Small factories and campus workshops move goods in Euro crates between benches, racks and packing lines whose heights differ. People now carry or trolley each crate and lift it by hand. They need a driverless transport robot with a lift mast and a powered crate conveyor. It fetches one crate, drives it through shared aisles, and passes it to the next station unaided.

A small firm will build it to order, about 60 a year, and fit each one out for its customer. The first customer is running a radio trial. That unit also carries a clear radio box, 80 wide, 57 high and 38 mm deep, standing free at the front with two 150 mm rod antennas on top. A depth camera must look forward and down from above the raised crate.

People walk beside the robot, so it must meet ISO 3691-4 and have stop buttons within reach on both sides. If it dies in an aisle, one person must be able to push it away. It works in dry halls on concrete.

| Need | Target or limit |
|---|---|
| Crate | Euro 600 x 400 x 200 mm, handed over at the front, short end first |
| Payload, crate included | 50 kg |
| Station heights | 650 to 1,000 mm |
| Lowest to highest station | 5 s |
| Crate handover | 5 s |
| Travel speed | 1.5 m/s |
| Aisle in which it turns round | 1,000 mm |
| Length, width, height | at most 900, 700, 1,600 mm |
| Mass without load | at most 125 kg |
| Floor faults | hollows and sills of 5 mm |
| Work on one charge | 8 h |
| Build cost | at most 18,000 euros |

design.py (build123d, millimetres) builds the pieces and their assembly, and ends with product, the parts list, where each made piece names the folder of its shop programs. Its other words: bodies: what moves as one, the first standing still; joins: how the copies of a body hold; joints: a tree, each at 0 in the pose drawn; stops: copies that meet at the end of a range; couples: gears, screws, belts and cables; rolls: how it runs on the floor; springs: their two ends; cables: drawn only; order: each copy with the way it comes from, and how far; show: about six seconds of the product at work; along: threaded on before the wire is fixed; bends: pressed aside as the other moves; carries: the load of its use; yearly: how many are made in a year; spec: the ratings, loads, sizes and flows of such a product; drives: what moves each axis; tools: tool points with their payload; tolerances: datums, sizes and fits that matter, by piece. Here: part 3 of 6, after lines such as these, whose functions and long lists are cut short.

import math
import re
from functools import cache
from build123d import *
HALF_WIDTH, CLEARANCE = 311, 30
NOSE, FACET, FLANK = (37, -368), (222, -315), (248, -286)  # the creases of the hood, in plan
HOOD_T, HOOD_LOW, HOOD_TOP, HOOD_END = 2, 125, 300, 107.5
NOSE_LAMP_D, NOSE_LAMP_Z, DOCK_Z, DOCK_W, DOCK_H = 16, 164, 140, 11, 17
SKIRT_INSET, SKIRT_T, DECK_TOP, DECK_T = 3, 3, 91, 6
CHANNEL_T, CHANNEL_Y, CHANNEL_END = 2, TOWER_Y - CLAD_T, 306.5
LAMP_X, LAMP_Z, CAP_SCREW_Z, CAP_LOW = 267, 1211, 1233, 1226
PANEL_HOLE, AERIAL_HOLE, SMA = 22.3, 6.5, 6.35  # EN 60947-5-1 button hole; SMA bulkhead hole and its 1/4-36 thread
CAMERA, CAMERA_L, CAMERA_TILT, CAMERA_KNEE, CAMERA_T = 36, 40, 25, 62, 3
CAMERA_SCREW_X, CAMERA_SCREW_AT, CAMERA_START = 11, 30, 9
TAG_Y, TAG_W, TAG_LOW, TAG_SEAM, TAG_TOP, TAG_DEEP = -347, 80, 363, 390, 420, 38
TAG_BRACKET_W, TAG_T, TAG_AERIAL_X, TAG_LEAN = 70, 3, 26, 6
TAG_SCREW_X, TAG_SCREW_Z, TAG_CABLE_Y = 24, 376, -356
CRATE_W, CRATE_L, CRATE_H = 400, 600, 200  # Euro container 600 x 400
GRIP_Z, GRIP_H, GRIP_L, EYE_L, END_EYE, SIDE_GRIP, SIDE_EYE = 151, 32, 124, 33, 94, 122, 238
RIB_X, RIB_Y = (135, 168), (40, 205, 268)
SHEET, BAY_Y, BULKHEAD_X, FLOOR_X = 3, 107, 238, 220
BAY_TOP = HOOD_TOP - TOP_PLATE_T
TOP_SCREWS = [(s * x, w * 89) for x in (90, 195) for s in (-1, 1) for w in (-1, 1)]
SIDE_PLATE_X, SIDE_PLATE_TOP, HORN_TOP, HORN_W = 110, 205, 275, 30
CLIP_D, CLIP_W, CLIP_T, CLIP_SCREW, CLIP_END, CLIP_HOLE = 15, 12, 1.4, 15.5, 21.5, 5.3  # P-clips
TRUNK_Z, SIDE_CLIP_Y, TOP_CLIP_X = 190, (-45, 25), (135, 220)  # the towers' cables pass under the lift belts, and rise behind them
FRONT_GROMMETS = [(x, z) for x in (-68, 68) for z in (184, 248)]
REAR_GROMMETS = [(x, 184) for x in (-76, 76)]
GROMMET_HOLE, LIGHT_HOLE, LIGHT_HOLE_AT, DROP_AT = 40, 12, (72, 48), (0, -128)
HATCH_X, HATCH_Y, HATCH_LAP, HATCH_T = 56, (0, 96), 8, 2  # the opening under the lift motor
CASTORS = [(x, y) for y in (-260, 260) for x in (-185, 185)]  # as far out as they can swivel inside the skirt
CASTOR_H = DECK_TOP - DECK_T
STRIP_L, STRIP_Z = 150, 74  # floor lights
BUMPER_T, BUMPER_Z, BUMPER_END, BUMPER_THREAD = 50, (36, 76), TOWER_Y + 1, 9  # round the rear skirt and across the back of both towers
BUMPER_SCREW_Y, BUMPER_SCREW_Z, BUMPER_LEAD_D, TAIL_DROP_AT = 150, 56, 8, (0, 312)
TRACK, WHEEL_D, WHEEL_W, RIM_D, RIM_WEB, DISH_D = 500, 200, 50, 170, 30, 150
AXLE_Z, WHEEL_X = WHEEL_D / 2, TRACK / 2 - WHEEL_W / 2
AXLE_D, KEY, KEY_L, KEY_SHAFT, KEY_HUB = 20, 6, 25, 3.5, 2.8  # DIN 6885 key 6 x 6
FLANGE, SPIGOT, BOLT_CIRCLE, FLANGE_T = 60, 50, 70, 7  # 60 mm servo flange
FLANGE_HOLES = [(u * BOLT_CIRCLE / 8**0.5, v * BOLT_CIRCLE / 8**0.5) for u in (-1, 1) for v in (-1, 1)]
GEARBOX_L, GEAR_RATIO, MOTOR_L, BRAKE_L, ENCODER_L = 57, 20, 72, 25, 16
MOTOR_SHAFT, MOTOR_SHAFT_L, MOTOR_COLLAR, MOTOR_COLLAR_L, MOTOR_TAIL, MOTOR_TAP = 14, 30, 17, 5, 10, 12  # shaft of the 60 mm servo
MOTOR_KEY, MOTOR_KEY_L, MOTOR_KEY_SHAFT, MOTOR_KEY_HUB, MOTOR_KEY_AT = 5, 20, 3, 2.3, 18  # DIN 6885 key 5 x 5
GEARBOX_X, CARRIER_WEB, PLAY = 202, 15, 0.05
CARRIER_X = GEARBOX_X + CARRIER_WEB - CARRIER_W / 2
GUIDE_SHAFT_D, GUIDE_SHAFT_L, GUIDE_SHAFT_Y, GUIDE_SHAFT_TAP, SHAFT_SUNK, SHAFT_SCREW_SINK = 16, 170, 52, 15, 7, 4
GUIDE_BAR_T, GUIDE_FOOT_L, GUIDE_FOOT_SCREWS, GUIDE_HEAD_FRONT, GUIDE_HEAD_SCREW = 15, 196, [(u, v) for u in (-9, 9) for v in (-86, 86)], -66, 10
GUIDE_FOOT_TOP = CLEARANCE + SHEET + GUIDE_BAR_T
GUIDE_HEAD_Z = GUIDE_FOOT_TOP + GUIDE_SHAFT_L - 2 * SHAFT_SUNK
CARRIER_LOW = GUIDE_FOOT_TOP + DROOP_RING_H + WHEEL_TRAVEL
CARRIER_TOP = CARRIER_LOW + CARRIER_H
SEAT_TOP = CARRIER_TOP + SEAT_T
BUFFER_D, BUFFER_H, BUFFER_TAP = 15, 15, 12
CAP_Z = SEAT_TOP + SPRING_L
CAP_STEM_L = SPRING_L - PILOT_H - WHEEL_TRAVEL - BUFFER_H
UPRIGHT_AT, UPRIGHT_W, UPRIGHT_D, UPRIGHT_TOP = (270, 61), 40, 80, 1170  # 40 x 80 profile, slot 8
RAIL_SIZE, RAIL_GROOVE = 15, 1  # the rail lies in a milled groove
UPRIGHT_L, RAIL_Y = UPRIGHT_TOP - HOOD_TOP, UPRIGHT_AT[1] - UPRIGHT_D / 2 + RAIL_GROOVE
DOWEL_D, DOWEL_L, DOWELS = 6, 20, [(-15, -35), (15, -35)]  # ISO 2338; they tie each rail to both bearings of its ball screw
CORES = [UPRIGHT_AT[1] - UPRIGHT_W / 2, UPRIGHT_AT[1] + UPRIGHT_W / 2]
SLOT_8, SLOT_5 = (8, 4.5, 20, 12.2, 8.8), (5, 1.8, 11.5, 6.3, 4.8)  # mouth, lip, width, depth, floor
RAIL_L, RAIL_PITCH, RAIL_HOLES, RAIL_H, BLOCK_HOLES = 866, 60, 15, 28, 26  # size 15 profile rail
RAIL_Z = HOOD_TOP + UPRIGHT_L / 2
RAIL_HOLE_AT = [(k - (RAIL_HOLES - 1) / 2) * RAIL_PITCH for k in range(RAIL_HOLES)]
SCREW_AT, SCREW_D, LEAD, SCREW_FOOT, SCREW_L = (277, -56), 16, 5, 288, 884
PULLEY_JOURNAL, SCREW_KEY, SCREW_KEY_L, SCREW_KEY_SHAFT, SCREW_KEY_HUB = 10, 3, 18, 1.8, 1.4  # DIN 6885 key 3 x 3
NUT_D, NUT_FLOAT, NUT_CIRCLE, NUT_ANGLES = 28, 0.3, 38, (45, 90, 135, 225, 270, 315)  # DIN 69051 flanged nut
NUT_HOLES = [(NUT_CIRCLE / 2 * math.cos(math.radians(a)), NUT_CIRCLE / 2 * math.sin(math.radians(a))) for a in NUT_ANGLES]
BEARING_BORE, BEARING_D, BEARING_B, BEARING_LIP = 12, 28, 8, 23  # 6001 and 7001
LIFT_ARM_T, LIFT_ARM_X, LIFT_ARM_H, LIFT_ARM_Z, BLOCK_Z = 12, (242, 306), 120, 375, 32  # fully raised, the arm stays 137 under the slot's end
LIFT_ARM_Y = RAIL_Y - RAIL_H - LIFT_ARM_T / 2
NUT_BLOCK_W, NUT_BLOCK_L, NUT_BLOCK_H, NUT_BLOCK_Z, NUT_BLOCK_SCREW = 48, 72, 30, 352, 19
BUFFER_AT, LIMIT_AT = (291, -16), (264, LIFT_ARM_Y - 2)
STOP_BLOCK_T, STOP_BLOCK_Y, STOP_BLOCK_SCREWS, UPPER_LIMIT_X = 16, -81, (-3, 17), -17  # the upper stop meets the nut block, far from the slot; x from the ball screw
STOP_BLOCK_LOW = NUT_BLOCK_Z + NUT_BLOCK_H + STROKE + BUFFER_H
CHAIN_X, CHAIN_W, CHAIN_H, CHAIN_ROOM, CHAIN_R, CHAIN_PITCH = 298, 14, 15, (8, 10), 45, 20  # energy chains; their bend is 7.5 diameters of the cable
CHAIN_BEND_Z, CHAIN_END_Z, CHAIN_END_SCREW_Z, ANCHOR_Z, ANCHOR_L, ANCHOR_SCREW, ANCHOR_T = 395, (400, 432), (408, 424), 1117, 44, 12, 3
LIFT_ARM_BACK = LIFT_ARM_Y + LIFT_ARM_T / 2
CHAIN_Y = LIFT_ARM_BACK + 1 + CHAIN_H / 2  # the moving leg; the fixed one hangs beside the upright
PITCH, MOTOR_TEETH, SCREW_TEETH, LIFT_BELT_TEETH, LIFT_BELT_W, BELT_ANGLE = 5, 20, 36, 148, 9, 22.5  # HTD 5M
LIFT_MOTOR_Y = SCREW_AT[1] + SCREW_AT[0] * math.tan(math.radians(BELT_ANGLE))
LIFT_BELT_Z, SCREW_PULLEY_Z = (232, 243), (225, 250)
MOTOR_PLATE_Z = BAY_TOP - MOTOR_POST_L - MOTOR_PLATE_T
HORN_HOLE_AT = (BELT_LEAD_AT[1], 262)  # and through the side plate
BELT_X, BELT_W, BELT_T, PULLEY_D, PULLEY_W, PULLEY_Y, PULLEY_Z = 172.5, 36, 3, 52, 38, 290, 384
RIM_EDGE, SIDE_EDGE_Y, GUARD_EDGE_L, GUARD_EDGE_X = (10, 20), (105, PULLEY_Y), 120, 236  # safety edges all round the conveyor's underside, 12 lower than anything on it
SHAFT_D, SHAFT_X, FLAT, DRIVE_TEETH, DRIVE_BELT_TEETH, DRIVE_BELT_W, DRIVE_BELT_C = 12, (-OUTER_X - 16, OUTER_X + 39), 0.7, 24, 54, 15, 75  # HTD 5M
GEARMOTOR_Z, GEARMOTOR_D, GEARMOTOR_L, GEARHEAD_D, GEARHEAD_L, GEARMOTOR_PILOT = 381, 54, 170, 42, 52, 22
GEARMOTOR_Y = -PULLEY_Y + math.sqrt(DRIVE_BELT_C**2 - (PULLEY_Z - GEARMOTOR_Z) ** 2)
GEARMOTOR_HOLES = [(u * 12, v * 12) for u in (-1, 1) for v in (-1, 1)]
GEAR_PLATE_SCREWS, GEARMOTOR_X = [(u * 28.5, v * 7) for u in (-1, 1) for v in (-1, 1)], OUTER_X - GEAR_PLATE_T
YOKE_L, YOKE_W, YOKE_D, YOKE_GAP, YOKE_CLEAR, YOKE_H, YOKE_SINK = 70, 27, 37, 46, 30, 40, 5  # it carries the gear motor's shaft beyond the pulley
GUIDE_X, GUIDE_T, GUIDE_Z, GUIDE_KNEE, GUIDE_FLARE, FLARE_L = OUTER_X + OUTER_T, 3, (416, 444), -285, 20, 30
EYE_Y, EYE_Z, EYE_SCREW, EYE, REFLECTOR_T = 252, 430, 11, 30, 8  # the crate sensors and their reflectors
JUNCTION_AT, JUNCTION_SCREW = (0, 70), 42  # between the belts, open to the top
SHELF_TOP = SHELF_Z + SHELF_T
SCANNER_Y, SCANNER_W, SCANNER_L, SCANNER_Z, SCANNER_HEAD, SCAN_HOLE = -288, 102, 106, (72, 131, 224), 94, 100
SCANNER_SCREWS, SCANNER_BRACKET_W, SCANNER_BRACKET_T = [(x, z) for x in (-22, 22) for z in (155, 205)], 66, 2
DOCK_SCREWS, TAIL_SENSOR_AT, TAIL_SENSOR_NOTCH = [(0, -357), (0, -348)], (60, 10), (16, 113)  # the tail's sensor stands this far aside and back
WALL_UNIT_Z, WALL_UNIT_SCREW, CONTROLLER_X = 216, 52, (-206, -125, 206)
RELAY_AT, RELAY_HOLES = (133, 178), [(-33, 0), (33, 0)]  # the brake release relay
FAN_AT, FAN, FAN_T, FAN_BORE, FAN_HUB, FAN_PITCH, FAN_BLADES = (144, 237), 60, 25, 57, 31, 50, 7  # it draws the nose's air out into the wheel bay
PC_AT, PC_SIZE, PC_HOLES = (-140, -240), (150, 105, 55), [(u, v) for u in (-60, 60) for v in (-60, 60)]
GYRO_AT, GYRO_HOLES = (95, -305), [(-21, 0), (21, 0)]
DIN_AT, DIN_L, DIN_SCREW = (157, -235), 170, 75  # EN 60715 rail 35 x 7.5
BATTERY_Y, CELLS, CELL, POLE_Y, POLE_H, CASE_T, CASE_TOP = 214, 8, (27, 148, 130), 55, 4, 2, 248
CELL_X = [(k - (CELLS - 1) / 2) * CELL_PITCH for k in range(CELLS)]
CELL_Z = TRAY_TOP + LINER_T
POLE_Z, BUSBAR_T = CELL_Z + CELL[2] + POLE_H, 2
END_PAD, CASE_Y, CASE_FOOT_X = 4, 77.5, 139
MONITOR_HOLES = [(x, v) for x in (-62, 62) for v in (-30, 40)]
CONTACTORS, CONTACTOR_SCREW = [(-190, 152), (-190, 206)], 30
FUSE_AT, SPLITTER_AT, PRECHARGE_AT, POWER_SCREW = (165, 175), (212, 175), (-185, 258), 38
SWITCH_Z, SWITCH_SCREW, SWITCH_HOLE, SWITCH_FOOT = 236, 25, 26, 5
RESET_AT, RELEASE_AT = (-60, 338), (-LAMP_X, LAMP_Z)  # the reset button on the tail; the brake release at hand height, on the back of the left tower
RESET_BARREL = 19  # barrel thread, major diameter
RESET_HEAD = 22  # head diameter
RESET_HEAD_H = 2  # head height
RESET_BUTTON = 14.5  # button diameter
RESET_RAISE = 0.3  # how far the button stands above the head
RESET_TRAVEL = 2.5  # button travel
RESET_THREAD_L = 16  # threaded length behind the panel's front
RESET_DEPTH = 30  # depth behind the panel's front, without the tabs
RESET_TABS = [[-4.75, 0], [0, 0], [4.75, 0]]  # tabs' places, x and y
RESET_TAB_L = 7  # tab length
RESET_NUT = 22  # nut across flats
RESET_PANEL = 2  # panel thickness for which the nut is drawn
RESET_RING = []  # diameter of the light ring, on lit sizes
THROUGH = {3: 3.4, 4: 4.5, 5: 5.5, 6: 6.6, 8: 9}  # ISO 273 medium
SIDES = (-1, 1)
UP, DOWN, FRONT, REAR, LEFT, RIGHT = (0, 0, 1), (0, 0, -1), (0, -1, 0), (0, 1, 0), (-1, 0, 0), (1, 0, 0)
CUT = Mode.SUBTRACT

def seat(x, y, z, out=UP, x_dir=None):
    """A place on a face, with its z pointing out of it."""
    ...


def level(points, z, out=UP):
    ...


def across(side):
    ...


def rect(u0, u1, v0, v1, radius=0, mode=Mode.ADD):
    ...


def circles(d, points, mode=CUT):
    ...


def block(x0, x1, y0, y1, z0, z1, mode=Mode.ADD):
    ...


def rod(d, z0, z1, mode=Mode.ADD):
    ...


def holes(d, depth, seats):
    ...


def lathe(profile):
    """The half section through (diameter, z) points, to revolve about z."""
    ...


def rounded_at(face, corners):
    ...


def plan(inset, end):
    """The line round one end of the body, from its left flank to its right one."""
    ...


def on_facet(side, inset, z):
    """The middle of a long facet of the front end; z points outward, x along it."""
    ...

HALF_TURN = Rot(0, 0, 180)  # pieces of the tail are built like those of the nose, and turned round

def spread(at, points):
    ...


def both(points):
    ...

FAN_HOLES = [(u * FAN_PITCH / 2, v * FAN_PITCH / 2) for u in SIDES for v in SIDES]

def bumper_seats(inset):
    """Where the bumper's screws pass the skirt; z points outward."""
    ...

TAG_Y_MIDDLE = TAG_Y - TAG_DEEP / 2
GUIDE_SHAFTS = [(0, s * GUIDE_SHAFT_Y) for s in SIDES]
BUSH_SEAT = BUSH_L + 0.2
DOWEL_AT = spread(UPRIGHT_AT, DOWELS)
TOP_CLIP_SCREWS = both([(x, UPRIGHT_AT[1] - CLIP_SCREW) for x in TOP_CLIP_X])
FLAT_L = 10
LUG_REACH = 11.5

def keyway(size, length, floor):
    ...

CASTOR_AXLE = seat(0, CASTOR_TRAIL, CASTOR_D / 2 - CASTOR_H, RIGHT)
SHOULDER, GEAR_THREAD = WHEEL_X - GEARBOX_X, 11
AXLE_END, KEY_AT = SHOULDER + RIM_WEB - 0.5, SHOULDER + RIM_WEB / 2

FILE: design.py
WHEEL_KEY_SEAT, MOTOR_KEY_SEAT = seat(AXLE_D / 2 - KEY_SHAFT, 0, KEY_AT, RIGHT), seat(MOTOR_SHAFT / 2 - MOTOR_KEY_SHAFT, 0, MOTOR_KEY_AT, RIGHT)


@cache
def make_gearbox():
    with BuildPart() as case:
        rod(FLANGE, -GEARBOX_L, 0)
        with BuildSketch(Plane.XY.offset(-13), Plane.XY.offset(-GEARBOX_L)):
            RectangleRounded(FLANGE + 2, FLANGE + 2, 5)
        extrude(amount=13)
        rod(SPIGOT, 0, 3)
        rod(25.1, -GEARBOX_L, 3, CUT)
        rod(SPIGOT, -GEARBOX_L, 4 - GEARBOX_L, CUT)
        holes(6, GEAR_THREAD, [seat(x, y, 0) for x, y in FLANGE_HOLES])
        holes(5, GEAR_THREAD, [seat(x, y, -GEARBOX_L, DOWN) for x, y in FLANGE_HOLES])
    return case.part


@cache
def make_gearbox_output():
    with BuildPart() as shaft:
        revolve(lathe([(0, -24.9), (25, -24.9), (25, SHOULDER), (AXLE_D, SHOULDER), (AXLE_D, AXLE_END - 0.5), (AXLE_D - 1, AXLE_END), (0, AXLE_END)]), Axis.Z)
        extrude(keyway(KEY, KEY_L, WHEEL_KEY_SEAT), amount=KEY, mode=CUT)
        holes(8, 19, [seat(0, 0, AXLE_END)])
    return shaft.part


@cache
def make_gearbox_input():
    with BuildPart() as sun:
        rod(25, MOTOR_COLLAR_L + 1 - GEARBOX_L, -25.1)
        rod(MOTOR_SHAFT, -GEARBOX_L, MOTOR_SHAFT_L - GEARBOX_L, CUT)
        block(0, MOTOR_SHAFT / 2 + MOTOR_KEY_HUB, -MOTOR_KEY / 2, MOTOR_KEY / 2, -GEARBOX_L, MOTOR_SHAFT_L - GEARBOX_L, CUT)
    return sun.part


PLUG_Z, PLUG_OUT = -58, 42


@cache
def make_motor():
    with BuildPart() as stator:
        rod(FLANGE, -MOTOR_L, 0)
        with BuildSketch():
            RectangleRounded(FLANGE, FLANGE, 4)
            circles(THROUGH[5], FLANGE_HOLES)
        extrude(amount=-FLANGE_T)
        rod(SPIGOT, 0, 3)
        with Locations(seat(0, 0, PLUG_Z, RIGHT)):
            rod(15, 20, PLUG_OUT)
        rod(37, 10 - MOTOR_L, -12, CUT)
        rod(MOTOR_COLLAR + 0.1, -13, 3, CUT)
        rod(MOTOR_TAIL + 0.1, -MOTOR_L, 0, CUT)
    return stator.part


@cache
def make_rotor():
    with BuildPart() as rotor:
        rod(MOTOR_SHAFT, 0, MOTOR_SHAFT_L)
        chamfer(rotor.edges().sort_by(Axis.Z)[-1], 0.5)
        rod(MOTOR_COLLAR, -13, MOTOR_COLLAR_L)
        rod(36, 10.1 - MOTOR_L, -12.1)
        rod(MOTOR_TAIL, -MOTOR_L - BRAKE_L - 10, -13)
        extrude(keyway(MOTOR_KEY, MOTOR_KEY_L, MOTOR_KEY_SEAT), amount=MOTOR_KEY, mode=CUT)
        holes(5, MOTOR_TAP, [seat(0, 0, MOTOR_SHAFT_L)])
    return rotor.part


@cache
def make_brake():
    with BuildPart() as brake:
        revolve(lathe([(MOTOR_TAIL + 0.1, 0), (56, 0), (56, -3), (50, -3), (50, -7), (56, -7), (56, 1 - BRAKE_L), (54, -BRAKE_L), (MOTOR_TAIL + 0.1, -BRAKE_L)]), Axis.Z)
    return brake.part


@cache
def make_encoder():
    with BuildPart() as encoder:
        rod(40, -ENCODER_L, 0)
        chamfer(encoder.edges().sort_by(Axis.Z)[0], 1.5)
        block(15, 25, -6, 6, -13, -3)  # socket
        rod(MOTOR_TAIL + 0.1, -11, 0, CUT)
    return encoder.part


@cache
def make_gearmotor():
    with BuildPart() as case:
        rod(GEARMOTOR_D, -GEARHEAD_L - GEARMOTOR_L, -GEARHEAD_L)
        chamfer(case.edges().filter_by(GeomType.CIRCLE), 2)
        rod(GEARHEAD_D, -GEARHEAD_L, 0)
        rod(GEARMOTOR_PILOT, 0, 2)
        rod(SHAFT_D + 0.1, -25, 2, CUT)
        holes(4, 8, [seat(x, y, 0) for x, y in GEARMOTOR_HOLES])
    return case.part


@cache
def make_gearmotor_shaft():
    with BuildPart() as shaft:
        rod(SHAFT_D, -24.9, GUIDE_X + YOKE_H - 1 - GEARMOTOR_X)
        chamfer(shaft.edges().sort_by(Axis.Z)[-1], 0.5)
        block(SHAFT_D / 2 - FLAT, SHAFT_D, -6, 6, GUIDE_X - GEARMOTOR_X, GUIDE_X + FLAT_L - GEARMOTOR_X, CUT)
    return shaft.part


HTD_LAND, HTD_BACK, HTD_GROOVE, HTD_TOOTH = 0.572, 1.168, (3.2, 2.16), [(0.6, 1.9), (1.2, 1.2), (1.45, 0)]  # HTD 5M
PULLEY_FLANGE, SET_SCREW_Z = 1.5, 4


@cache
def make_toothed_pulley(teeth, bore, hub, hub_l, face, key=None, flanges=2):
    """Stands on z = 0; a hub has a set screw that points along x. Key: the keyway's width, and how far it reaches along x."""
    r, high = teeth * PITCH / (2 * math.pi) - HTD_LAND, hub_l + face + flanges * PULLEY_FLANGE
    with BuildPart() as pulley:
        with BuildSketch(Plane.XY.offset(hub_l + PULLEY_FLANGE)):
            Circle(r)
            with PolarLocations(r, teeth):
                SlotOverall(2 * HTD_GROOVE[1], HTD_GROOVE[0], mode=CUT)
        extrude(amount=face)
        for z in (hub_l, high - PULLEY_FLANGE)[:flanges]:
            rod(2 * r + 5, z, z + PULLEY_FLANGE)
        if hub:
            rod(hub, 0, hub_l)
            holes(5, hub / 2, [seat(hub / 2, 0, SET_SCREW_Z, RIGHT)])
        rod(bore, 0, high, CUT)
        if key:
            block(0, key[1], -key[0] / 2, key[0] / 2, 0, high, CUT)
    return pulley.part


@cache
def make_toothed_belt(teeth, small, large, centres, width, phase=0):
    """Round a small pulley at the origin and a large one at x = centres; the first tooth lies phase pitches past the small one's back."""
    r1, r2 = (n * PITCH / (2 * math.pi) for n in (small, large))
    lean = math.asin((r2 - r1) / centres)
    run, arc1, arc2 = centres * math.cos(lean), r1 * (math.pi / 2 - lean), r2 * (math.pi / 2 + lean)
    half = arc1 + run + arc2

    def at(s, h):  # s along the pitch line from behind the small pulley, h outside it
        s = (s + half) % (2 * half) - half
        turn = math.pi - min(abs(s), arc1) / r1 - max(abs(s) - arc1 - run, 0) / r2
        share = min(max((abs(s) - arc1) / run, 0), 1)
        r = r1 + share * (r2 - r1) + h
        return share * centres + r * math.cos(turn), math.copysign(r * math.sin(turn), s)

    tooth = [(-u, v) for u, v in HTD_TOOTH[::-1]] + HTD_TOOTH
    with BuildPart() as belt:
        with BuildSketch():
            with BuildLine():
                ThreePointArc(*(at(s, HTD_BACK) for s in (-arc1, 0, arc1)))
                ThreePointArc(*(at(s, HTD_BACK) for s in (arc1 + run, half, -arc1 - run)))
                for s in SIDES:
                    Line(at(s * arc1, HTD_BACK), at(s * (arc1 + run), HTD_BACK))
            make_face()
            add(Face(Wire.make_polygon([at(2 * half * (k + phase) / teeth + u, -HTD_LAND - v) for k in range(teeth) for u, v in tooth])), mode=CUT)
        extrude(amount=width / 2, both=True)
    return belt.part


@cache
def make_conveyor_belt():
    with BuildPart() as belt:
        with BuildSketch(Plane.YZ):
            SlotCenterToCenter(2 * PULLEY_Y, PULLEY_D + 2 * BELT_T)
            SlotCenterToCenter(2 * PULLEY_Y, PULLEY_D, mode=CUT)
        extrude(amount=BELT_W / 2, both=True)
    return belt.part


JOURNAL_L, JOURNAL_FLAT, LOCK_NUT_L, TOP_JOURNAL = 36, 0.5, 12, 10
SCREW_KEY_SEAT = seat(SCREW_KEY_SHAFT - PULLEY_JOURNAL / 2, 0, sum(SCREW_PULLEY_Z) / 2 - SCREW_FOOT, LEFT)


@cache
def make_ball_screw():
    end, top = SCREW_PULLEY_Z[0] - SCREW_FOOT, SCREW_L + BEARING_B
    with BuildPart() as screw:
        revolve(lathe([(0, end), (PULLEY_JOURNAL, end), (PULLEY_JOURNAL, -JOURNAL_L), (BEARING_BORE, -JOURNAL_L), (BEARING_BORE, 0), (SCREW_D, 0), (SCREW_D, SCREW_L - 1), (SCREW_D - 2, SCREW_L), (TOP_JOURNAL, SCREW_L),
                       (TOP_JOURNAL, top), (9.6, top), (9.6, top + 1.1), (TOP_JOURNAL, top + 1.1), (TOP_JOURNAL, top + 2.5), (TOP_JOURNAL - 1, top + 3), (0, top + 3)]), Axis.Z)
        block(PULLEY_JOURNAL / 2 - JOURNAL_FLAT, PULLEY_JOURNAL, -5, 5, end, -JOURNAL_L, CUT)
        extrude(keyway(SCREW_KEY, SCREW_KEY_L, SCREW_KEY_SEAT), amount=SCREW_KEY, mode=CUT)
    return screw.part


NUT_FLANGE = 10


@cache
def make_ball_nut():
    """Its flange bears upward at z = 0."""
    with BuildPart() as nut:
        with BuildSketch():
            Circle(24)
            Rectangle(40, 48, mode=Mode.INTERSECT)
            circles(THROUGH[5], NUT_HOLES)
        extrude(amount=-NUT_FLANGE)
        rod(NUT_D, 0, 40)
        chamfer(nut.edges().sort_by(Axis.Z)[-1], 0.8)
        rod(SCREW_D + 0.1, -NUT_FLANGE, 40, CUT)
    return nut.part


@cache
def make_lock_nut():
    with BuildPart() as nut:
        revolve(lathe([(BEARING_BORE, 0), (17, 0), (17, -1), (21, -1), (21, -LOCK_NUT_L), (BEARING_BORE, -LOCK_NUT_L)]), Axis.Z)
        with PolarLocations(11.5, 4):
            block(-2, 2, -6, 6, -LOCK_NUT_L, -7, CUT)
    return nut.part


RAIL_SINK = 5.3


def rail_section(play):
    w, n, h = RAIL_SIZE / 2 + play, 5.5 + play, RAIL_SIZE
    half = [(w, -play), (w, 0.45 * h), (n, 0.58 * h), (n, 0.68 * h), (w, 0.8 * h), (w, 0.95 * h + play), (w - 0.05 * h, h + play)]
    return Plane.YZ * Face(Wire.make_polygon(half + [(-u, v) for u, v in half[::-1]]))


@cache
def make_rail():
    with BuildPart() as rail:
        extrude(rail_section(0), amount=RAIL_L / 2, both=True)
        with Locations(*[(x, 0, RAIL_SIZE) for x in RAIL_HOLE_AT]):
            CounterBoreHole(THROUGH[4] / 2, 3.75, RAIL_SINK)
    return rail.part


RAIL_BLOCK_HOLES = [(u * BLOCK_HOLES / 2, v * BLOCK_HOLES / 2) for u in SIDES for v in SIDES]


@cache
def make_rail_block():
    with BuildPart() as carriage:
        block(-19.7, 19.7, -17, 17, 4.3, RAIL_H)
        block(-30.7, 30.7, -16.5, 16.5, 4.3, RAIL_H - 1.2)  # end caps and wipers
        extrude(rail_section(0.05), amount=31, both=True, mode=CUT)
        holes(4, 6, [seat(x, y, RAIL_H) for x, y in RAIL_BLOCK_HOLES])
    return carriage.part


ANCHOR_Y = CHAIN_Y + 2 * CHAIN_R
CHAIN_END_THREAD = 5


@cache
def make_chain():
    top = ANCHOR_Z - ANCHOR_L / 2

    def band(high):
        with BuildSketch(Plane.YZ) as side:
            with Locations((CHAIN_Y + CHAIN_R, CHAIN_BEND_Z)):
                Circle(CHAIN_R + high / 2)
                Circle(CHAIN_R - high / 2, mode=CUT)
            rect(CHAIN_Y - high, ANCHOR_Y + high, CHAIN_BEND_Z, top, mode=CUT)
            for y, z in ((CHAIN_Y, CHAIN_END_Z[0]), (ANCHOR_Y, top)):
                rect(y - high / 2, y + high / 2, CHAIN_BEND_Z, z)
        return side.sketch

    with BuildPart() as chain:
        extrude(band(CHAIN_H), amount=CHAIN_W / 2, both=True)
        extrude(band(CHAIN_ROOM[1]), amount=CHAIN_ROOM[0] / 2, both=True, mode=CUT)
        with Locations(*[(0, ANCHOR_Y, z) for z in range(CHAIN_BEND_Z + CHAIN_PITCH // 2, int(top), CHAIN_PITCH)]):  # the gaps between the crossbars
            Box(CHAIN_ROOM[0], CHAIN_H, CHAIN_PITCH / 2, mode=CUT)
    return chain.part


@cache
def make_chain_anchor():
    """Its lug, toward -x, lies on the upright."""
    back, slot = UPRIGHT_AT[0] + UPRIGHT_W / 2 - CHAIN_X, CORES[1] - ANCHOR_Y
    with BuildPart() as anchor:
        with BuildSketch():
            Rectangle(CHAIN_W, CHAIN_H)
            rect(back, back + ANCHOR_T, slot - 7, CHAIN_H / 2)
            Rectangle(*CHAIN_ROOM, mode=CUT)
        extrude(amount=ANCHOR_L / 2, both=True)
        holes(THROUGH[4], ANCHOR_T, [seat(back, slot, s * ANCHOR_SCREW, LEFT) for s in SIDES])
    return anchor.part


CHAIN_END_SEATS = [seat(0, LIFT_ARM_BACK, z, FRONT) for z in CHAIN_END_SCREW_Z]


@cache
def make_chain_end():
    with BuildPart() as end:
        block(-CHAIN_W / 2, CHAIN_W / 2, LIFT_ARM_BACK, CHAIN_Y + CHAIN_H / 2, *CHAIN_END_Z)
        block(-CHAIN_ROOM[0] / 2, CHAIN_ROOM[0] / 2, LIFT_ARM_BACK + CHAIN_END_THREAD, CHAIN_Y + CHAIN_ROOM[1] / 2, *CHAIN_END_Z, CUT)
        holes(4, CHAIN_END_THREAD, CHAIN_END_SEATS)
    return end.part


# ================================================================ bought: electrics
STOP_RISE, STOP_THREAD, STOP_TRAVEL = 34, 13, 5


@cache
def make_stop_body():
    with BuildPart() as body:
        revolve(lathe([(0, -STOP_THREAD), (22, -STOP_THREAD), (22, 0), (29.5, 0), (29.5, 10), (27.5, 11), (18.1, 11), (18.1, 0), (0, 0)]), Axis.Z)
    return body.part


@cache
def make_stop_head():
    with BuildPart() as head:
        rod(30, STOP_RISE - 15, STOP_RISE)
        fillet(head.edges().group_by(Axis.Z)[-1], 7)
        rod(18, STOP_TRAVEL, STOP_RISE - 15)
    return head.part


@cache
def make_stop_contacts():
    with BuildPart() as contacts:
        block(-14.5, 14.5, -14.5, 14.5, -STOP_THREAD - 6, -STOP_THREAD)
        for s in SIDES:
            block(-19, 19, s * 0.2, s * 9.8, -47, -STOP_THREAD - 6)
    return contacts.part


LAMP_THREAD = 14


@cache
def make_lamp(d, head):
    with BuildPart() as lamp:
        rod(head, 0, 8)
        fillet(lamp.edges().group_by(Axis.Z)[-1], 6)
        rod(d, -LAMP_THREAD, 0)
    return lamp.part


@cache
def make_reset_body():
    with BuildPart() as body:
        with Locations((0, 0, RESET_HEAD_H / 2)):
            Cylinder(RESET_HEAD / 2, RESET_HEAD_H)
        chamfer(body.edges().sort_by(Axis.Z)[-1], 0.8)
        with Locations((0, 0, -RESET_THREAD_L / 2)):
            Cylinder(RESET_BARREL / 2, RESET_THREAD_L)
        with Locations((0, 0, -RESET_DEPTH / 2)):
            Cylinder(RESET_BARREL / 2 - 1, RESET_DEPTH)  # plastic switch block
        with Locations(*[(x, y, -RESET_DEPTH - RESET_TAB_L / 2) for x, y in RESET_TABS]):
            Box(0.5, 2.2 if RESET_BARREL < 14 else 2.8, RESET_TAB_L)
        with Locations(*[Location((x, y, -RESET_DEPTH - RESET_TAB_L + 2), (0, 90, 0)) for x, y in RESET_TABS]):
            Cylinder(0.6, 1, mode=Mode.SUBTRACT)
        for ring in RESET_RING:  # light ring round the button
            with Locations((0, 0, RESET_HEAD_H)):
                Cylinder(ring / 2, 0.5, mode=Mode.SUBTRACT)
        with Locations((0, 0, RESET_HEAD_H - 2.6 - RESET_TRAVEL)):
            Cylinder(RESET_BUTTON / 2 + 0.1, 9, align=(Align.CENTER, Align.CENTER, Align.MIN), mode=Mode.SUBTRACT)
    return body.part


@cache
def make_reset_button():
    with BuildPart() as button:
        with Locations((0, 0, RESET_HEAD_H - 2.5)):
            Cylinder(RESET_BUTTON / 2, 2.5 + RESET_RAISE, align=(Align.CENTER, Align.CENTER, Align.MIN))
        fillet(button.edges().sort_by(Axis.Z)[-1], 0.25)
    return button.part


@cache
def make_reset_nut():
    with BuildPart() as nut:
        with BuildSketch(Plane.XY.offset(-RESET_PANEL)):
            RegularPolygon(RESET_NUT / 2, 6, major_radius=False)
            Circle(RESET_BARREL / 2 + 0.04, mode=Mode.SUBTRACT)
        extrude(amount=-3)
    return nut.part


BUMPER_THREADS = [at * seat(0, 0, 0, DOWN) for at in bumper_seats(SKIRT_INSET)]

@cache
def make_bumper():
    """Foam on an aluminium rail, made to the skirt's outline, with a wing behind each tower; its lead leaves through a gland."""
    inside, outside = plan(SKIRT_INSET, BUMPER_END), plan(SKIRT_INSET - BUMPER_T, BUMPER_END)
    with BuildPart() as bumper:
        with BuildSketch(Plane.XY.offset(BUMPER_Z[0])):
            add(rounded_at(Face(Wire.make_polygon(outside + inside[::-1])), [(p, BUMPER_T) for p in outside[1:-1]]))
            for s in SIDES:
                rect(s * FLANK[0], s * HALF_WIDTH, -BUMPER_END - BUMPER_T, -BUMPER_END, 5)
        extrude(amount=BUMPER_Z[1] - BUMPER_Z[0])
        with Locations(seat(0, NOSE[1] + SKIRT_INSET, BUMPER_SCREW_Z, REAR)):
            rod(BUMPER_LEAD_D, 0, SKIRT_T + 4)
        holes(5, BUMPER_THREAD, BUMPER_THREADS)
    return bumper.part


@cache
def make_safety_edge(length, width, high):
    with BuildPart() as edge:
        block(-length / 2, length / 2, -width / 2, width / 2, -high, 0)
        fillet(edge.edges().filter_by(Axis.X).group_by(Axis.Z)[0], 3)
    return edge.part


AERIAL_STUD = 8


@cache
def make_aerial(length, root, tip, knee, lean):
    """A rod antenna on an SMA stud; it leans about its hinge."""
    hinge = 12
    with BuildPart() as aerial:
        rod(SMA, -AERIAL_STUD, 0)
        rod(root + 1, 0, hinge + 2)
        with Locations(Location((0, 0, hinge), (0, -lean, 0))):
            rod(root, 0, knee)
            with Locations((0, 0, knee)):
                Cone(tip / 2 + 0.7, tip / 2, length - knee - hinge, align=(Align.CENTER, Align.CENTER, Align.MIN))
    return aerial.part


def tag_half(z0, z1, closed_at):
    """One half of the clear box, about its own middle in plan."""
    with BuildPart() as half:
        with BuildSketch(Plane.XY.offset(z0)):
            RectangleRounded(TAG_W, TAG_DEEP, 8)
        extrude(amount=z1 - z0)
        fillet(half.edges().group_by(Axis.Z)[closed_at], 3)
        with BuildSketch(Plane.XY.offset(z0 + (-2.5 if closed_at else 2.5))):
            RectangleRounded(TAG_W - 5, TAG_DEEP - 5, 5.5)
        extrude(amount=z1 - z0, mode=CUT)
    return half.part


@cache
def make_tag_box():
    backs = [seat(s * TAG_SCREW_X, TAG_DEEP / 2, TAG_SCREW_Z - TAG_SEAM, REAR) for s in SIDES]
    with BuildPart() as box:
        add(tag_half(TAG_LOW - TAG_SEAM, 0, 0))
        with Locations(*backs):
            rod(9, -11, -1)
        holes(4, 9, backs)
        with BuildSketch(Plane.XY.offset(-3)):  # the rim at the seam
            RectangleRounded(TAG_W + 3, TAG_DEEP + 3, 9.5)
            RectangleRounded(TAG_W - 2, TAG_DEEP - 2, 7, mode=CUT)
            rect(-TAG_W, TAG_W, TAG_DEEP / 2 - 1, TAG_DEEP, mode=CUT)
        extrude(amount=3)
    return box.part


@cache
def make_tag_lid():
    sockets = [seat(s * TAG_AERIAL_X, 0, TAG_TOP - TAG_SEAM) for s in SIDES]
    with BuildPart() as lid:
        add(tag_half(0, TAG_TOP - TAG_SEAM, -1))
        with Locations(*sockets):
            rod(10, -10, -1)
        holes(SMA, AERIAL_STUD, sockets)
    return lid.part


@cache
def make_tag_board():
    floor = TAG_LOW - TAG_SEAM + 2.5
    with BuildPart() as board:
        block(-19, 15, -6, -4.4, floor, 10)
        block(-13, 9, -11, -6, -13, 6)
    return board.part


@cache
def make_tag_gland():
    with BuildPart() as gland:
        with BuildSketch():
            RegularPolygon(7.5, 6, major_radius=False)
        extrude(amount=-4)
        revolve(lathe([(0, -4), (15, -4), (15, -15), (10, -20), (0, -20)]), Axis.Z)
    return gland.part


@cache
def make_camera():
    with BuildPart() as camera:
        block(-CAMERA / 2, CAMERA / 2, -CAMERA_START - CAMERA_L, -CAMERA_START, -CAMERA, 0)
        chamfer(camera.edges().filter_by(Axis.Y), 2)
        with Locations(seat(0, -CAMERA_START - CAMERA_L, -CAMERA / 2, FRONT)):
            rod(CAMERA - 2, 0, 10)
            rod(CAMERA - 10, 8.5, 10, CUT)
        holes(4, 6, [seat(s * CAMERA_SCREW_X, -CAMERA_SCREW_AT, 0) for s in SIDES])
    return camera.part


@cache
def make_scanner():
    """Hangs upside down, with its optics below."""
    with BuildPart() as scanner:
        with BuildSketch(Plane.XY.offset(SCANNER_Z[1])) as outline:
            Rectangle(SCANNER_W, SCANNER_L)
            fillet(outline.vertices().group_by(Axis.Y)[0], 35)
        extrude(amount=SCANNER_Z[2] - SCANNER_Z[1])
        holes(5, 9, [seat(x, SCANNER_L / 2, z, REAR) for x, z in SCANNER_SCREWS])
    return scanner.part


@cache
def make_scanner_window():
    with BuildPart() as window:
        revolve(lathe([(0, SCANNER_Z[0]), (SCANNER_HEAD - 4, SCANNER_Z[0]), (SCANNER_HEAD, SCANNER_Z[0] + 2), (SCANNER_HEAD, DECK_TOP - 3), (SCANNER_HEAD - 22, HOOD_LOW), (SCANNER_HEAD - 22, SCANNER_Z[1]), (0, SCANNER_Z[1])]), Axis.Z)
    return window.part


@cache
def make_dock_sensor():
    with BuildPart() as sensor:
        block(-6, 6, NOSE[1] + 3, NOSE[1] + 24, SHELF_TOP, DOCK_Z + DOCK_H / 2)
        with BuildSketch(Plane(seat(0, NOSE[1] + 3, DOCK_Z, FRONT))):
            RectangleRounded(DOCK_W - 1.5, DOCK_H - 1.5, 1.5)
        extrude(amount=3.5)
        holes(3, 6, [seat(x, y, SHELF_TOP, DOWN) for x, y in DOCK_SCREWS])
    return sensor.part


EYE_THREADS = [seat(0, s * EYE_SCREW, 0, DOWN) for s in SIDES]


@cache
def make_eye(high):
    """A crate sensor or its reflector; the lens stands in a hole of the guide."""
    with BuildPart() as eye:
        with BuildSketch():
            RectangleRounded(EYE - 4, EYE + 2, 3)
        extrude(amount=high)
        rod(8, -2, 0)
        holes(3, 7, EYE_THREADS)
    return eye.part


LIMIT_L = 36


@cache
def make_proximity_sensor(length):
    with BuildPart() as sensor:
        rod(8, -length, 0)
        chamfer(sensor.edges().filter_by(GeomType.CIRCLE), 0.5)
    return sensor.part


@cache
def make_light_strip():
    with BuildPart() as strip:
        block(-STRIP_L / 2, STRIP_L / 2, -6, 6, -5, 0)
        chamfer(strip.edges().filter_by(Axis.X).group_by(Axis.Z)[0], 2)
    return strip.part


UNIT_FOOT = 4  # thickness of the fixing flanges of the bought electrical units


@cache
def make_unit(foot, case, screws, d, plugs):
    """A cased unit: a fixing flange (x, y), a case (x, y, height), screw holes, and sockets (x, y, width, depth) on top."""
    with BuildPart() as unit:
        with BuildSketch():
            RectangleRounded(*foot, 3)
            circles(THROUGH[d], screws)
        extrude(amount=UNIT_FOOT)
        with BuildSketch():
            RectangleRounded(*case[:2], 2)
        extrude(amount=case[2])
        for x, y, width, depth in plugs:
            block(x - width / 2, x + width / 2, y - depth / 2, y + depth / 2, case[2], case[2] + 6)
    return unit.part


def make_controller():
    return make_unit((60, 116), (58, 92, 26), ((0, -WALL_UNIT_SCREW), (0, WALL_UNIT_SCREW)), 4, ((0, -32, 48, 14), (0, 0, 48, 14), (0, 32, 48, 14)))


def make_relay():
    return make_unit((76, 36), (56, 34, 26), tuple(RELAY_HOLES), 4, ((0, 0, 52, 16),))


def make_router():
    return make_unit((80, 116), (78, 92, 26), ((0, -WALL_UNIT_SCREW), (0, WALL_UNIT_SCREW)), 4, ((0, -10, 60, 16), (-25, 32, 10, 10), (25, 32, 10, 10)))


def make_cell_monitor():
    return make_unit((138, 96), (110, 94, 16), tuple((x, y - MONITOR_Y) for x, y in MONITOR_HOLES), 4, ())


def make_power_unit():
    """The fuse holder, and the precharge unit."""
    return make_unit((28, 90), (26, 60, 24), ((0, -POWER_SCREW), (0, POWER_SCREW)), 5, ((0, -18, 12, 12), (0, 18, 12, 12)))


def make_splitter():
    return make_unit((46, 90), (44, 60, 30), ((0, -POWER_SCREW), (0, POWER_SCREW)), 5, ((-11, 0, 14, 54), (11, 0, 14, 54)))


def make_release_battery():
    return make_unit((90, 66), (60, 64, 38), ((-POWER_SCREW, 0), (POWER_SCREW, 0)), 5, ((0, -18, 12, 12), (0, 18, 12, 12)))


def make_junction_box():
    return make_unit((52, 96), (50, 70, 28), ((0, -JUNCTION_SCREW), (0, JUNCTION_SCREW)), 4, ())


MONITOR_Y = 5


@cache
def make_contactor():
    with BuildPart() as contactor:
        with BuildSketch():
            SlotCenterToCenter(2 * CONTACTOR_SCREW, 16)
            circles(THROUGH[5], [(s * CONTACTOR_SCREW, 0) for s in SIDES])
        extrude(amount=UNIT_FOOT)
        rod(44, 0, 52)
        with Locations(*[(s * 12, 0, 0) for s in SIDES]):
            rod(10, 52, 60)
    return contactor.part


@cache
def make_computer():
    w, d, h = PC_SIZE
    with BuildPart() as computer:
        block(-w / 2, w / 2, -d / 2, d / 2, 0, h)
        with GridLocations(10, 0, 14, 1):  # cooling fins
            block(-3, 3, -d / 2, d / 2, h - 10, h, CUT)
        with BuildSketch():
            RectangleRounded(w, d + 30, 4)
            circles(THROUGH[4], PC_HOLES)
        extrude(amount=UNIT_FOOT)
    return computer.part


FAN_STRUT = 3


@cache
def make_fan_frame():
    """Its outlet lies on z = 0; the corners are solid, for screws that pass right through."""
    with BuildPart() as frame:
        with BuildSketch():
            RectangleRounded(FAN, FAN, 4)
            circles(FAN_BORE, [(0, 0)])
            circles(4.3, FAN_HOLES)
        extrude(amount=FAN_T)
        with BuildSketch():
            Circle(FAN_HUB / 2)
            with PolarLocations((FAN_HUB + FAN_BORE) / 4, 3, -90):
                Rectangle((FAN_BORE - FAN_HUB) / 2 + 2, 4)
        extrude(amount=FAN_STRUT)
    return frame.part


@cache
def make_fan_rotor():
    with BuildPart() as rotor:
        rod(FAN_HUB, FAN_STRUT + 0.1, FAN_T - 0.5)
        with PolarLocations(FAN_HUB / 2 + 3, FAN_BLADES):
            with Locations(Location((0, 0, (FAN_STRUT + FAN_T) / 2), (45, 0, 0))):
                Box(16, 20, 1)
    return rotor.part


def make_gyro():
    return make_unit((54, 32), (30, 30, 16), tuple(GYRO_HOLES), 4, ((0, 0, 10, 10),))


DIN_W, DIN_H = 35, 7.5


@cache
def make_din_rail():
    half = [(12.5, 1), (12.5, DIN_H), (DIN_W / 2, DIN_H), (DIN_W / 2, DIN_H - 1), (13.5, DIN_H - 1), (13.5, 0)]
    with BuildPart() as rail:
        with BuildSketch(Plane.YZ):
            Polygon(*half, *[(-u, v) for u, v in half[::-1]], align=None)
        extrude(amount=DIN_L / 2, both=True)
        holes(THROUGH[4], 1, [seat(s * DIN_SCREW, 0, 1) for s in SIDES])
    return rail.part


@cache
def make_din_module(width, high):
    """Its spring foot grips the lips of the rail."""
    half = [(DIN_W / 2, DIN_H), (DIN_W / 2, DIN_H - 1), (DIN_W / 2 - 2, DIN_H - 1), (DIN_W / 2 - 2, 3), (45, 3), (45, high - 22), (26, high - 22), (26, high)]
    with BuildPart() as module:
        with BuildSketch(Plane.YZ):
            Polygon(*half, *[(-u, v) for u, v in half[::-1]], align=None)
        extrude(amount=width / 2, both=True)
    return module.part


POLE_THREAD = 9


@cache
def make_cell():
    with BuildPart() as cell:
        with BuildSketch():
            RectangleRounded(*CELL[:2], 3)
        extrude(amount=CELL[2])
        chamfer(cell.edges().group_by(Axis.Z)[0], 1.5)
        with Locations(*[(0, s * POLE_Y, CELL[2]) for s in SIDES]):
            rod(16, 0, POLE_H)
        holes(6, POLE_THREAD, [seat(0, s * POLE_Y, CELL[2] + POLE_H) for s in SIDES])
    return cell.part


@cache
def make_cell_pad():
    """Drawn as the cover squeezes it."""
    with BuildPart() as pad:
        block(-CELL_X[-1] - 10, CELL_X[-1] + 10, -25, 10, CELL_Z + CELL[2], CASE_TOP - CASE_T)
    return pad.part


@cache
def make_end_pad():
    """Drawn as the cover squeezes it; it takes up the cells' scatter and their swelling."""
    with BuildPart() as pad:
        block(-58, 58, -68, 68, 0, END_PAD)
    return pad.part


@cache
def make_cable_lug(d):
    """A ring terminal with its barrel turned up."""
    with BuildPart() as lug:
        with BuildSketch():
            SlotCenterPoint((0, 5), (0, 0), 13)
            circles(THROUGH[d], [(0, 0)])
        extrude(amount=BUSBAR_T)
        with Locations((0, LUG_REACH, 0)):
            rod(9, 0, 12)
    return lug.part


@cache
def make_main_switch():
    """The flange bears toward +z; the key points out through the hood."""
    with BuildPart() as switch:
        with BuildSketch():
            SlotCenterToCenter(2 * SWITCH_SCREW, 14, rotation=90)
            circles(THROUGH[4], [(0, s * SWITCH_SCREW) for s in SIDES])
        extrude(amount=-SWITCH_FOOT)
        rod(40, -24, 0)
        with Locations(*[(s * 11, 0, 0) for s in SIDES]):
            rod(10, -36, -24)
        rod(SWITCH_HOLE - 1, 0, 7)
        block(-3, 3, -11, 11, 7, 16)
    return switch.part


@cache
def make_crate():
    wall, step = 3, 7
    with BuildPart() as crate:
        for z0, z1, inset in ((0, 6, 10), (6, 14, 0), (14, CRATE_H, step), (CRATE_H - 33, CRATE_H - 29, 0), (CRATE_H - 29, CRATE_H - 8, 3), (CRATE_H - 8, CRATE_H, 0)):
            with BuildSketch(Plane.XY.offset(z0)):
                RectangleRounded(CRATE_W - 2 * inset, CRATE_L - 2 * inset, 18 - inset)
            extrude(amount=z1 - z0)
        for s in SIDES:
            for x in RIB_X:
                block(s * x - 1.5, s * x + 1.5, 1.5 - CRATE_L / 2, CRATE_L / 2 - 1.5, 14, CRATE_H - 33)
            for y in RIB_Y:
                block(1.5 - CRATE_W / 2, CRATE_W / 2 - 1.5, s * y - 1.5, s * y + 1.5, 14, CRATE_H - 33)
        with BuildSketch(Plane.XY.offset(7)):
            RectangleRounded(CRATE_W - 2 * (step + wall), CRATE_L - 2 * (step + wall), 8)
        extrude(amount=CRATE_H, mode=CUT)
        for plane, openings in ((Plane.XZ, [(0, GRIP_L), (-END_EYE, EYE_L), (END_EYE, EYE_L)]),
                                (Plane.YZ, [(0, EYE_L), *[(s * at, long) for s in SIDES for at, long in ((SIDE_GRIP, GRIP_L), (SIDE_EYE, EYE_L))]])):
            with BuildSketch(plane):
                for at, long in openings:
                    rect(at - long / 2, at + long / 2, GRIP_Z - GRIP_H / 2, GRIP_Z + GRIP_H / 2 - 1, 6)
            extrude(amount=CRATE_L, both=True, mode=CUT)
    return crate.part


# ================================================================ where each copy stands; of a pair, the left one comes first
def pair(x, y, z):
    return [Pos(s * x, y, z) for s in SIDES]


def outward(x, y, z, x_dir=None):
    return [seat(s * x, y, z, across(s), x_dir) for s in SIDES]


def inward(x, y, z):
    return [seat(s * x, y, z, across(-s)) for s in SIDES]


def wall(points, y, out):
    return [seat(x, y, z, out) for x, z in points]


def each(parents, *places):
    return [parent * place for parent in parents for place in places]


def ends(*places):
    return each([HERE, HALF_TURN], *places)


def set_screws(hubs, z, top):
    return each(hubs, seat(top, 0, z, RIGHT))


HERE = Location()
CARRIERS = [seat(s * CARRIER_X, 0, CARRIER_LOW, UP, across(s)) for s in SIDES]
SPRING_AT, GUIDE_SHAFT_AT = both([(CARRIER_X, 0)]), both(spread((CARRIER_X, 0), GUIDE_SHAFTS))
GEARBOXES = outward(GEARBOX_X, 0, AXLE_Z)
DRIVE_MOTORS = each(GEARBOXES, Pos(0, 0, -GEARBOX_L))
LIFT_MOTOR = [seat(0, LIFT_MOTOR_Y, MOTOR_PLATE_Z, UP, FRONT)]
MOTORS = DRIVE_MOTORS + LIFT_MOTOR
RAILS = [seat(s * UPRIGHT_AT[0], RAIL_Y, RAIL_Z, FRONT, UP) for s in SIDES]
LIFT_ARMS = [seat(0, LIFT_ARM_Y, LIFT_ARM_Z, FRONT, across(s)) for s in SIDES]
SCREW_TOP, FIXED_BEARINGS = SCREW_FOOT + SCREW_L, (SCREW_FOOT - BEARING_B, SCREW_FOOT - 2 * BEARING_B)
SCREW_PULLEY = (SCREW_TEETH, PULLEY_JOURNAL, 32, 11, 11, (SCREW_KEY, -PULLEY_JOURNAL / 2 - SCREW_KEY_HUB))
MOTOR_PULLEY = (MOTOR_TEETH, MOTOR_SHAFT, 0, 0, 24, (MOTOR_KEY, MOTOR_SHAFT / 2 + MOTOR_KEY_HUB), 1)
LOOSE_FLANGE = (5.3, 35, 1.5)  # the washer is the motor pulley's upper flange, and goes on after the belts
DRIVE_PULLEY = (DRIVE_TEETH, SHAFT_D, 24, 8, 17)
MOTOR_PULLEY_TOP = MOTOR_COLLAR_L + MOTOR_PULLEY[4] + PULLEY_FLANGE
THICK_WASHER = (6.4, 17, 3)  # DIN 7349; it bridges a slot
BELT_WAY = Vector(0, -PULLEY_Y - GEARMOTOR_Y, PULLEY_Z - GEARMOTOR_Z).normalized()  # from the gear motor to the cross shaft
FLAT_WAY = BELT_WAY.rotate(Axis.X, 90)  # the shafts' flats and the set screws look down
IDLERS = outward(BELT_X, PULLEY_Y, PULLEY_Z)
CASTOR_PLACES = [Pos(x, y, CASTOR_H) for x, y in CASTORS]
TAG = [Pos(0, TAG_Y_MIDDLE, TAG_SEAM)]
LAMPS, NOSE_LAMP = wall(both([(LAMP_X, LAMP_Z)]), -CHANNEL_Y, FRONT), [seat(0, NOSE[1], NOSE_LAMP_Z, FRONT)]
RESET, RELEASE = level([RESET_AT], HOOD_TOP), wall([RELEASE_AT], CHANNEL_Y, REAR)
UNDER_PANEL = seat(0, 0, -HOOD_T, DOWN)
BUSBARS = [((CELL_X[k] + CELL_X[k + 1]) / 2, BATTERY_Y + POLE_Y * (-1) ** k) for k in range(CELLS - 1)]
ON_BATTERY = Pos(0, BATTERY_Y, 0)
DIN_MODULES = {"Safety controller": (45, 105), "Sensor converter": (32, 95), "Computer converter": (32, 95), "Terminal block": (28, 50)}
LIMIT_GAP = 4  # as the carriage meets a buffer; the sensors switch at 5 to 6, and are set by their threads
LIMITS = [seat(-LIMIT_AT[0], LIMIT_AT[1], HOOD_TOP), seat(-SCREW_AT[0] - UPPER_LIMIT_X, STOP_BLOCK_Y, STOP_BLOCK_LOW, DOWN),
          seat(*LIMIT_AT, HOOD_TOP)]  # the two lower ones are the safety controller's two channels for 'lift down'
STOP_BLOCKS = [seat(s * SCREW_AT[0], STOP_BLOCK_Y, STOP_BLOCK_LOW, UP, across(s)) for s in SIDES]
SIDE_CLIPS = [seat(s * SIDE_PLATE_X, y, TRUNK_Z, across(-s), DOWN) for s in SIDES for y in SIDE_CLIP_Y]
TOP_CLIPS = [seat(x, UPRIGHT_AT[1], BAY_TOP, DOWN, FRONT) for x, _ in TOP_CLIP_SCREWS]
YOKE = [seat(GUIDE_X, GEARMOTOR_Y, GEARMOTOR_Z, RIGHT, REAR)]
SIDE_EDGE_L = SIDE_EDGE_Y[1] - SIDE_EDGE_Y[0]

AT = {
    "Floor": [Pos(0, 0, CLEARANCE)],
    "Floor hatch": [Pos(0, 0, CLEARANCE - HATCH_T)],
    "Side plate": pair(SIDE_PLATE_X + SHEET / 2, 0, 0),
    "Front bulkhead": [HERE],
    "Rear bulkhead": [HALF_TURN],
    "Front deck": [Pos(0, 0, CASTOR_H)],
    "Rear deck": [HALF_TURN * Pos(0, 0, CASTOR_H)],
    "Skirt": [Pos(0, 0, CLEARANCE)],
    "Rear skirt": [HALF_TURN * Pos(0, 0, CLEARANCE)],
    "Bumper": [HALF_TURN],
    "Ledge nut": level(TOP_SCREWS, BAY_TOP - SHEET, DOWN),
    "Large grommet": wall(FRONT_GROMMETS, -BAY_Y, FRONT) + wall(REAR_GROMMETS, BAY_Y, REAR),
    "Small grommet": wall([LIGHT_HOLE_AT], -BAY_Y, FRONT) + wall([LIGHT_HOLE_AT], BAY_Y, REAR) + level([DROP_AT], SHELF_TOP) + inward(SIDE_PLATE_X, *HORN_HOLE_AT),
    "Deck grommet": level([DROP_AT, TAIL_DROP_AT], DECK_TOP),
    "Side clip": SIDE_CLIPS,
    "Side clip nut": each(SIDE_CLIPS, Pos(CLIP_SCREW, 0, 2 * CLIP_T)),
    "Floor light": ends(*[on_facet(s, SKIRT_INSET + SKIRT_T, STRIP_Z) for s in SIDES]),
    "Castor plate": CASTOR_PLACES,
    "Castor fork": CASTOR_PLACES,
    "Castor wheel": each(CASTOR_PLACES, CASTOR_AXLE),
    # hoods
    "Front hood": [HERE],
    "Front lid": [Pos(0, 0, HOOD_TOP - HOOD_T)],
    "Rear hood": [HALF_TURN],
    "Rear lid": [HALF_TURN * Pos(0, 0, HOOD_TOP - HOOD_T)],
    "Nose lamp": NOSE_LAMP,
    "Nose lamp nut": each(NOSE_LAMP, UNDER_PANEL),
    "Reset button body": RESET,
    "Reset button": RESET,
    "Reset button nut": RESET,
    "Release button body": RELEASE,
    "Release button": RELEASE,
    "Release button nut": RELEASE,
    "Lid grommet": level([(0, TAG_CABLE_Y)], HOOD_TOP),
    "Tag bracket": [HERE],
    "Radio box": TAG,
    "Radio box lid": TAG,
    "Radio module": TAG,
    "Radio box gland": [Pos(0, TAG_CABLE_Y, TAG_LOW)],
    "Thick antenna": [Pos(-TAG_AERIAL_X, TAG_Y_MIDDLE, TAG_TOP + TAG_T)],
    "Thin antenna": [Pos(TAG_AERIAL_X, TAG_Y_MIDDLE, TAG_TOP + TAG_T)],
    # wheel drives
    "Wheel carrier": CARRIERS,
    "Linear bushing": level(GUIDE_SHAFT_AT, CARRIER_TOP - BUSH_SEAT),
    "Guide shaft": level(GUIDE_SHAFT_AT, GUIDE_FOOT_TOP - SHAFT_SUNK),
    "Guide foot": level(SPRING_AT, CLEARANCE + SHEET),
    "Guide head": [seat(x, y, GUIDE_HEAD_Z + GUIDE_BAR_T, DOWN, LEFT) for x, y in SPRING_AT],
    "Spring seat": level(SPRING_AT, CARRIER_TOP),
    "Spring": level(SPRING_AT, SEAT_TOP),
    "Spring cap": level(SPRING_AT, CAP_Z),
    "Preload nut": level(SPRING_AT, GUIDE_HEAD_Z, DOWN),
    "Droop buffer": level(GUIDE_SHAFT_AT, GUIDE_FOOT_TOP),
    "Bump buffer": level(SPRING_AT, CAP_Z - CAP_STEM_L, DOWN),
    "Gearbox": GEARBOXES,
    "Gearbox output": GEARBOXES,
    "Gearbox input": GEARBOXES,
    "Motor stator": MOTORS,
    "Motor rotor": MOTORS,
    "Motor key": each(MOTORS, MOTOR_KEY_SEAT),
    "Motor brake": each(MOTORS, Pos(0, 0, -MOTOR_L)),
    "Motor encoder": each(MOTORS, Pos(0, 0, -MOTOR_L - BRAKE_L)),
    "Wheel key": each(GEARBOXES, WHEEL_KEY_SEAT),
    "Wheel rim": outward(WHEEL_X, 0, AXLE_Z),
    "Tyre": outward(WHEEL_X, 0, AXLE_Z),
    "Wheel washer": outward(WHEEL_X + RIM_WEB, 0, AXLE_Z),
    # lift
    "Top plate": [Pos(0, 0, BAY_TOP)],
    "Service lid": [Pos(0, 0, HOOD_TOP)],
    "Top clip": TOP_CLIPS,
    "Upright": pair(*UPRIGHT_AT, HOOD_TOP),
    "Upright dowel": [Pos(s * x, y, z - DOWEL_L / 2) for s in SIDES for z in (HOOD_TOP, UPRIGHT_TOP) for x, y in DOWEL_AT],
    "Nut bar": each(RAILS, seat(0, 0, RAIL_GROOVE - SLOT_8[1], DOWN)),
    "Rail": RAILS,
    "Rail block": each(RAILS, *[Pos(LIFT_ARM_Z + s * BLOCK_Z - RAIL_Z, 0, 0) for s in SIDES]),
    "Lift arm": LIFT_ARMS,
    "Energy chain": pair(CHAIN_X, 0, 0),
    "Chain end": pair(CHAIN_X, 0, 0),
    "Chain anchor": [seat(s * CHAIN_X, ANCHOR_Y, ANCHOR_Z, (0, 0, s), across(s)) for s in SIDES],
    "Anchor nut": [seat(s * (UPRIGHT_AT[0] + UPRIGHT_W / 2 - SLOT_8[1]), CORES[1], ANCHOR_Z + w * ANCHOR_SCREW, across(s)) for s in SIDES for w in SIDES],
    "Nut block": pair(*SCREW_AT, NUT_BLOCK_Z),
    "Ball nut": pair(*SCREW_AT, NUT_BLOCK_Z),
    "Ball screw": pair(*SCREW_AT, SCREW_FOOT),
    "Bearing housing": pair(*SCREW_AT, BAY_TOP),
    "Foot bearing inner ring": each(pair(*SCREW_AT, 0), *[Pos(0, 0, z) for z in FIXED_BEARINGS]),
    "Foot bearing outer ring": each(pair(*SCREW_AT, 0), *[Pos(0, 0, z) for z in FIXED_BEARINGS]),
    "Lock nut": pair(*SCREW_AT, FIXED_BEARINGS[1]),
    "Top bearing inner ring": pair(*SCREW_AT, SCREW_TOP),
    "Top bearing outer ring": pair(*SCREW_AT, SCREW_TOP),
    "Top circlip": pair(*SCREW_AT, SCREW_TOP + BEARING_B + PLAY),
    "Left top block": [Pos(-SCREW_AT[0], SCREW_AT[1], UPRIGHT_TOP)],
    "Right top block": [Pos(*SCREW_AT, UPRIGHT_TOP)],
    "Lower buffer": pair(*BUFFER_AT, HOOD_TOP),
    "Stop block": STOP_BLOCKS,
    "Upper buffer": each(STOP_BLOCKS, seat(0, 0, 0, DOWN)),
    "End sensor": each(LIMITS, Pos(0, 0, BUFFER_H - LIMIT_GAP)),
    "End sensor nut": LIMITS,
    "Pulse disc": pair(*SCREW_AT, SCREW_PULLEY_Z[1]),
    "Screw key": each(pair(*SCREW_AT, SCREW_FOOT), SCREW_KEY_SEAT),
    "Screw pulley": [seat(-SCREW_AT[0], SCREW_AT[1], SCREW_PULLEY_Z[1], DOWN), Pos(*SCREW_AT, SCREW_PULLEY_Z[0])],
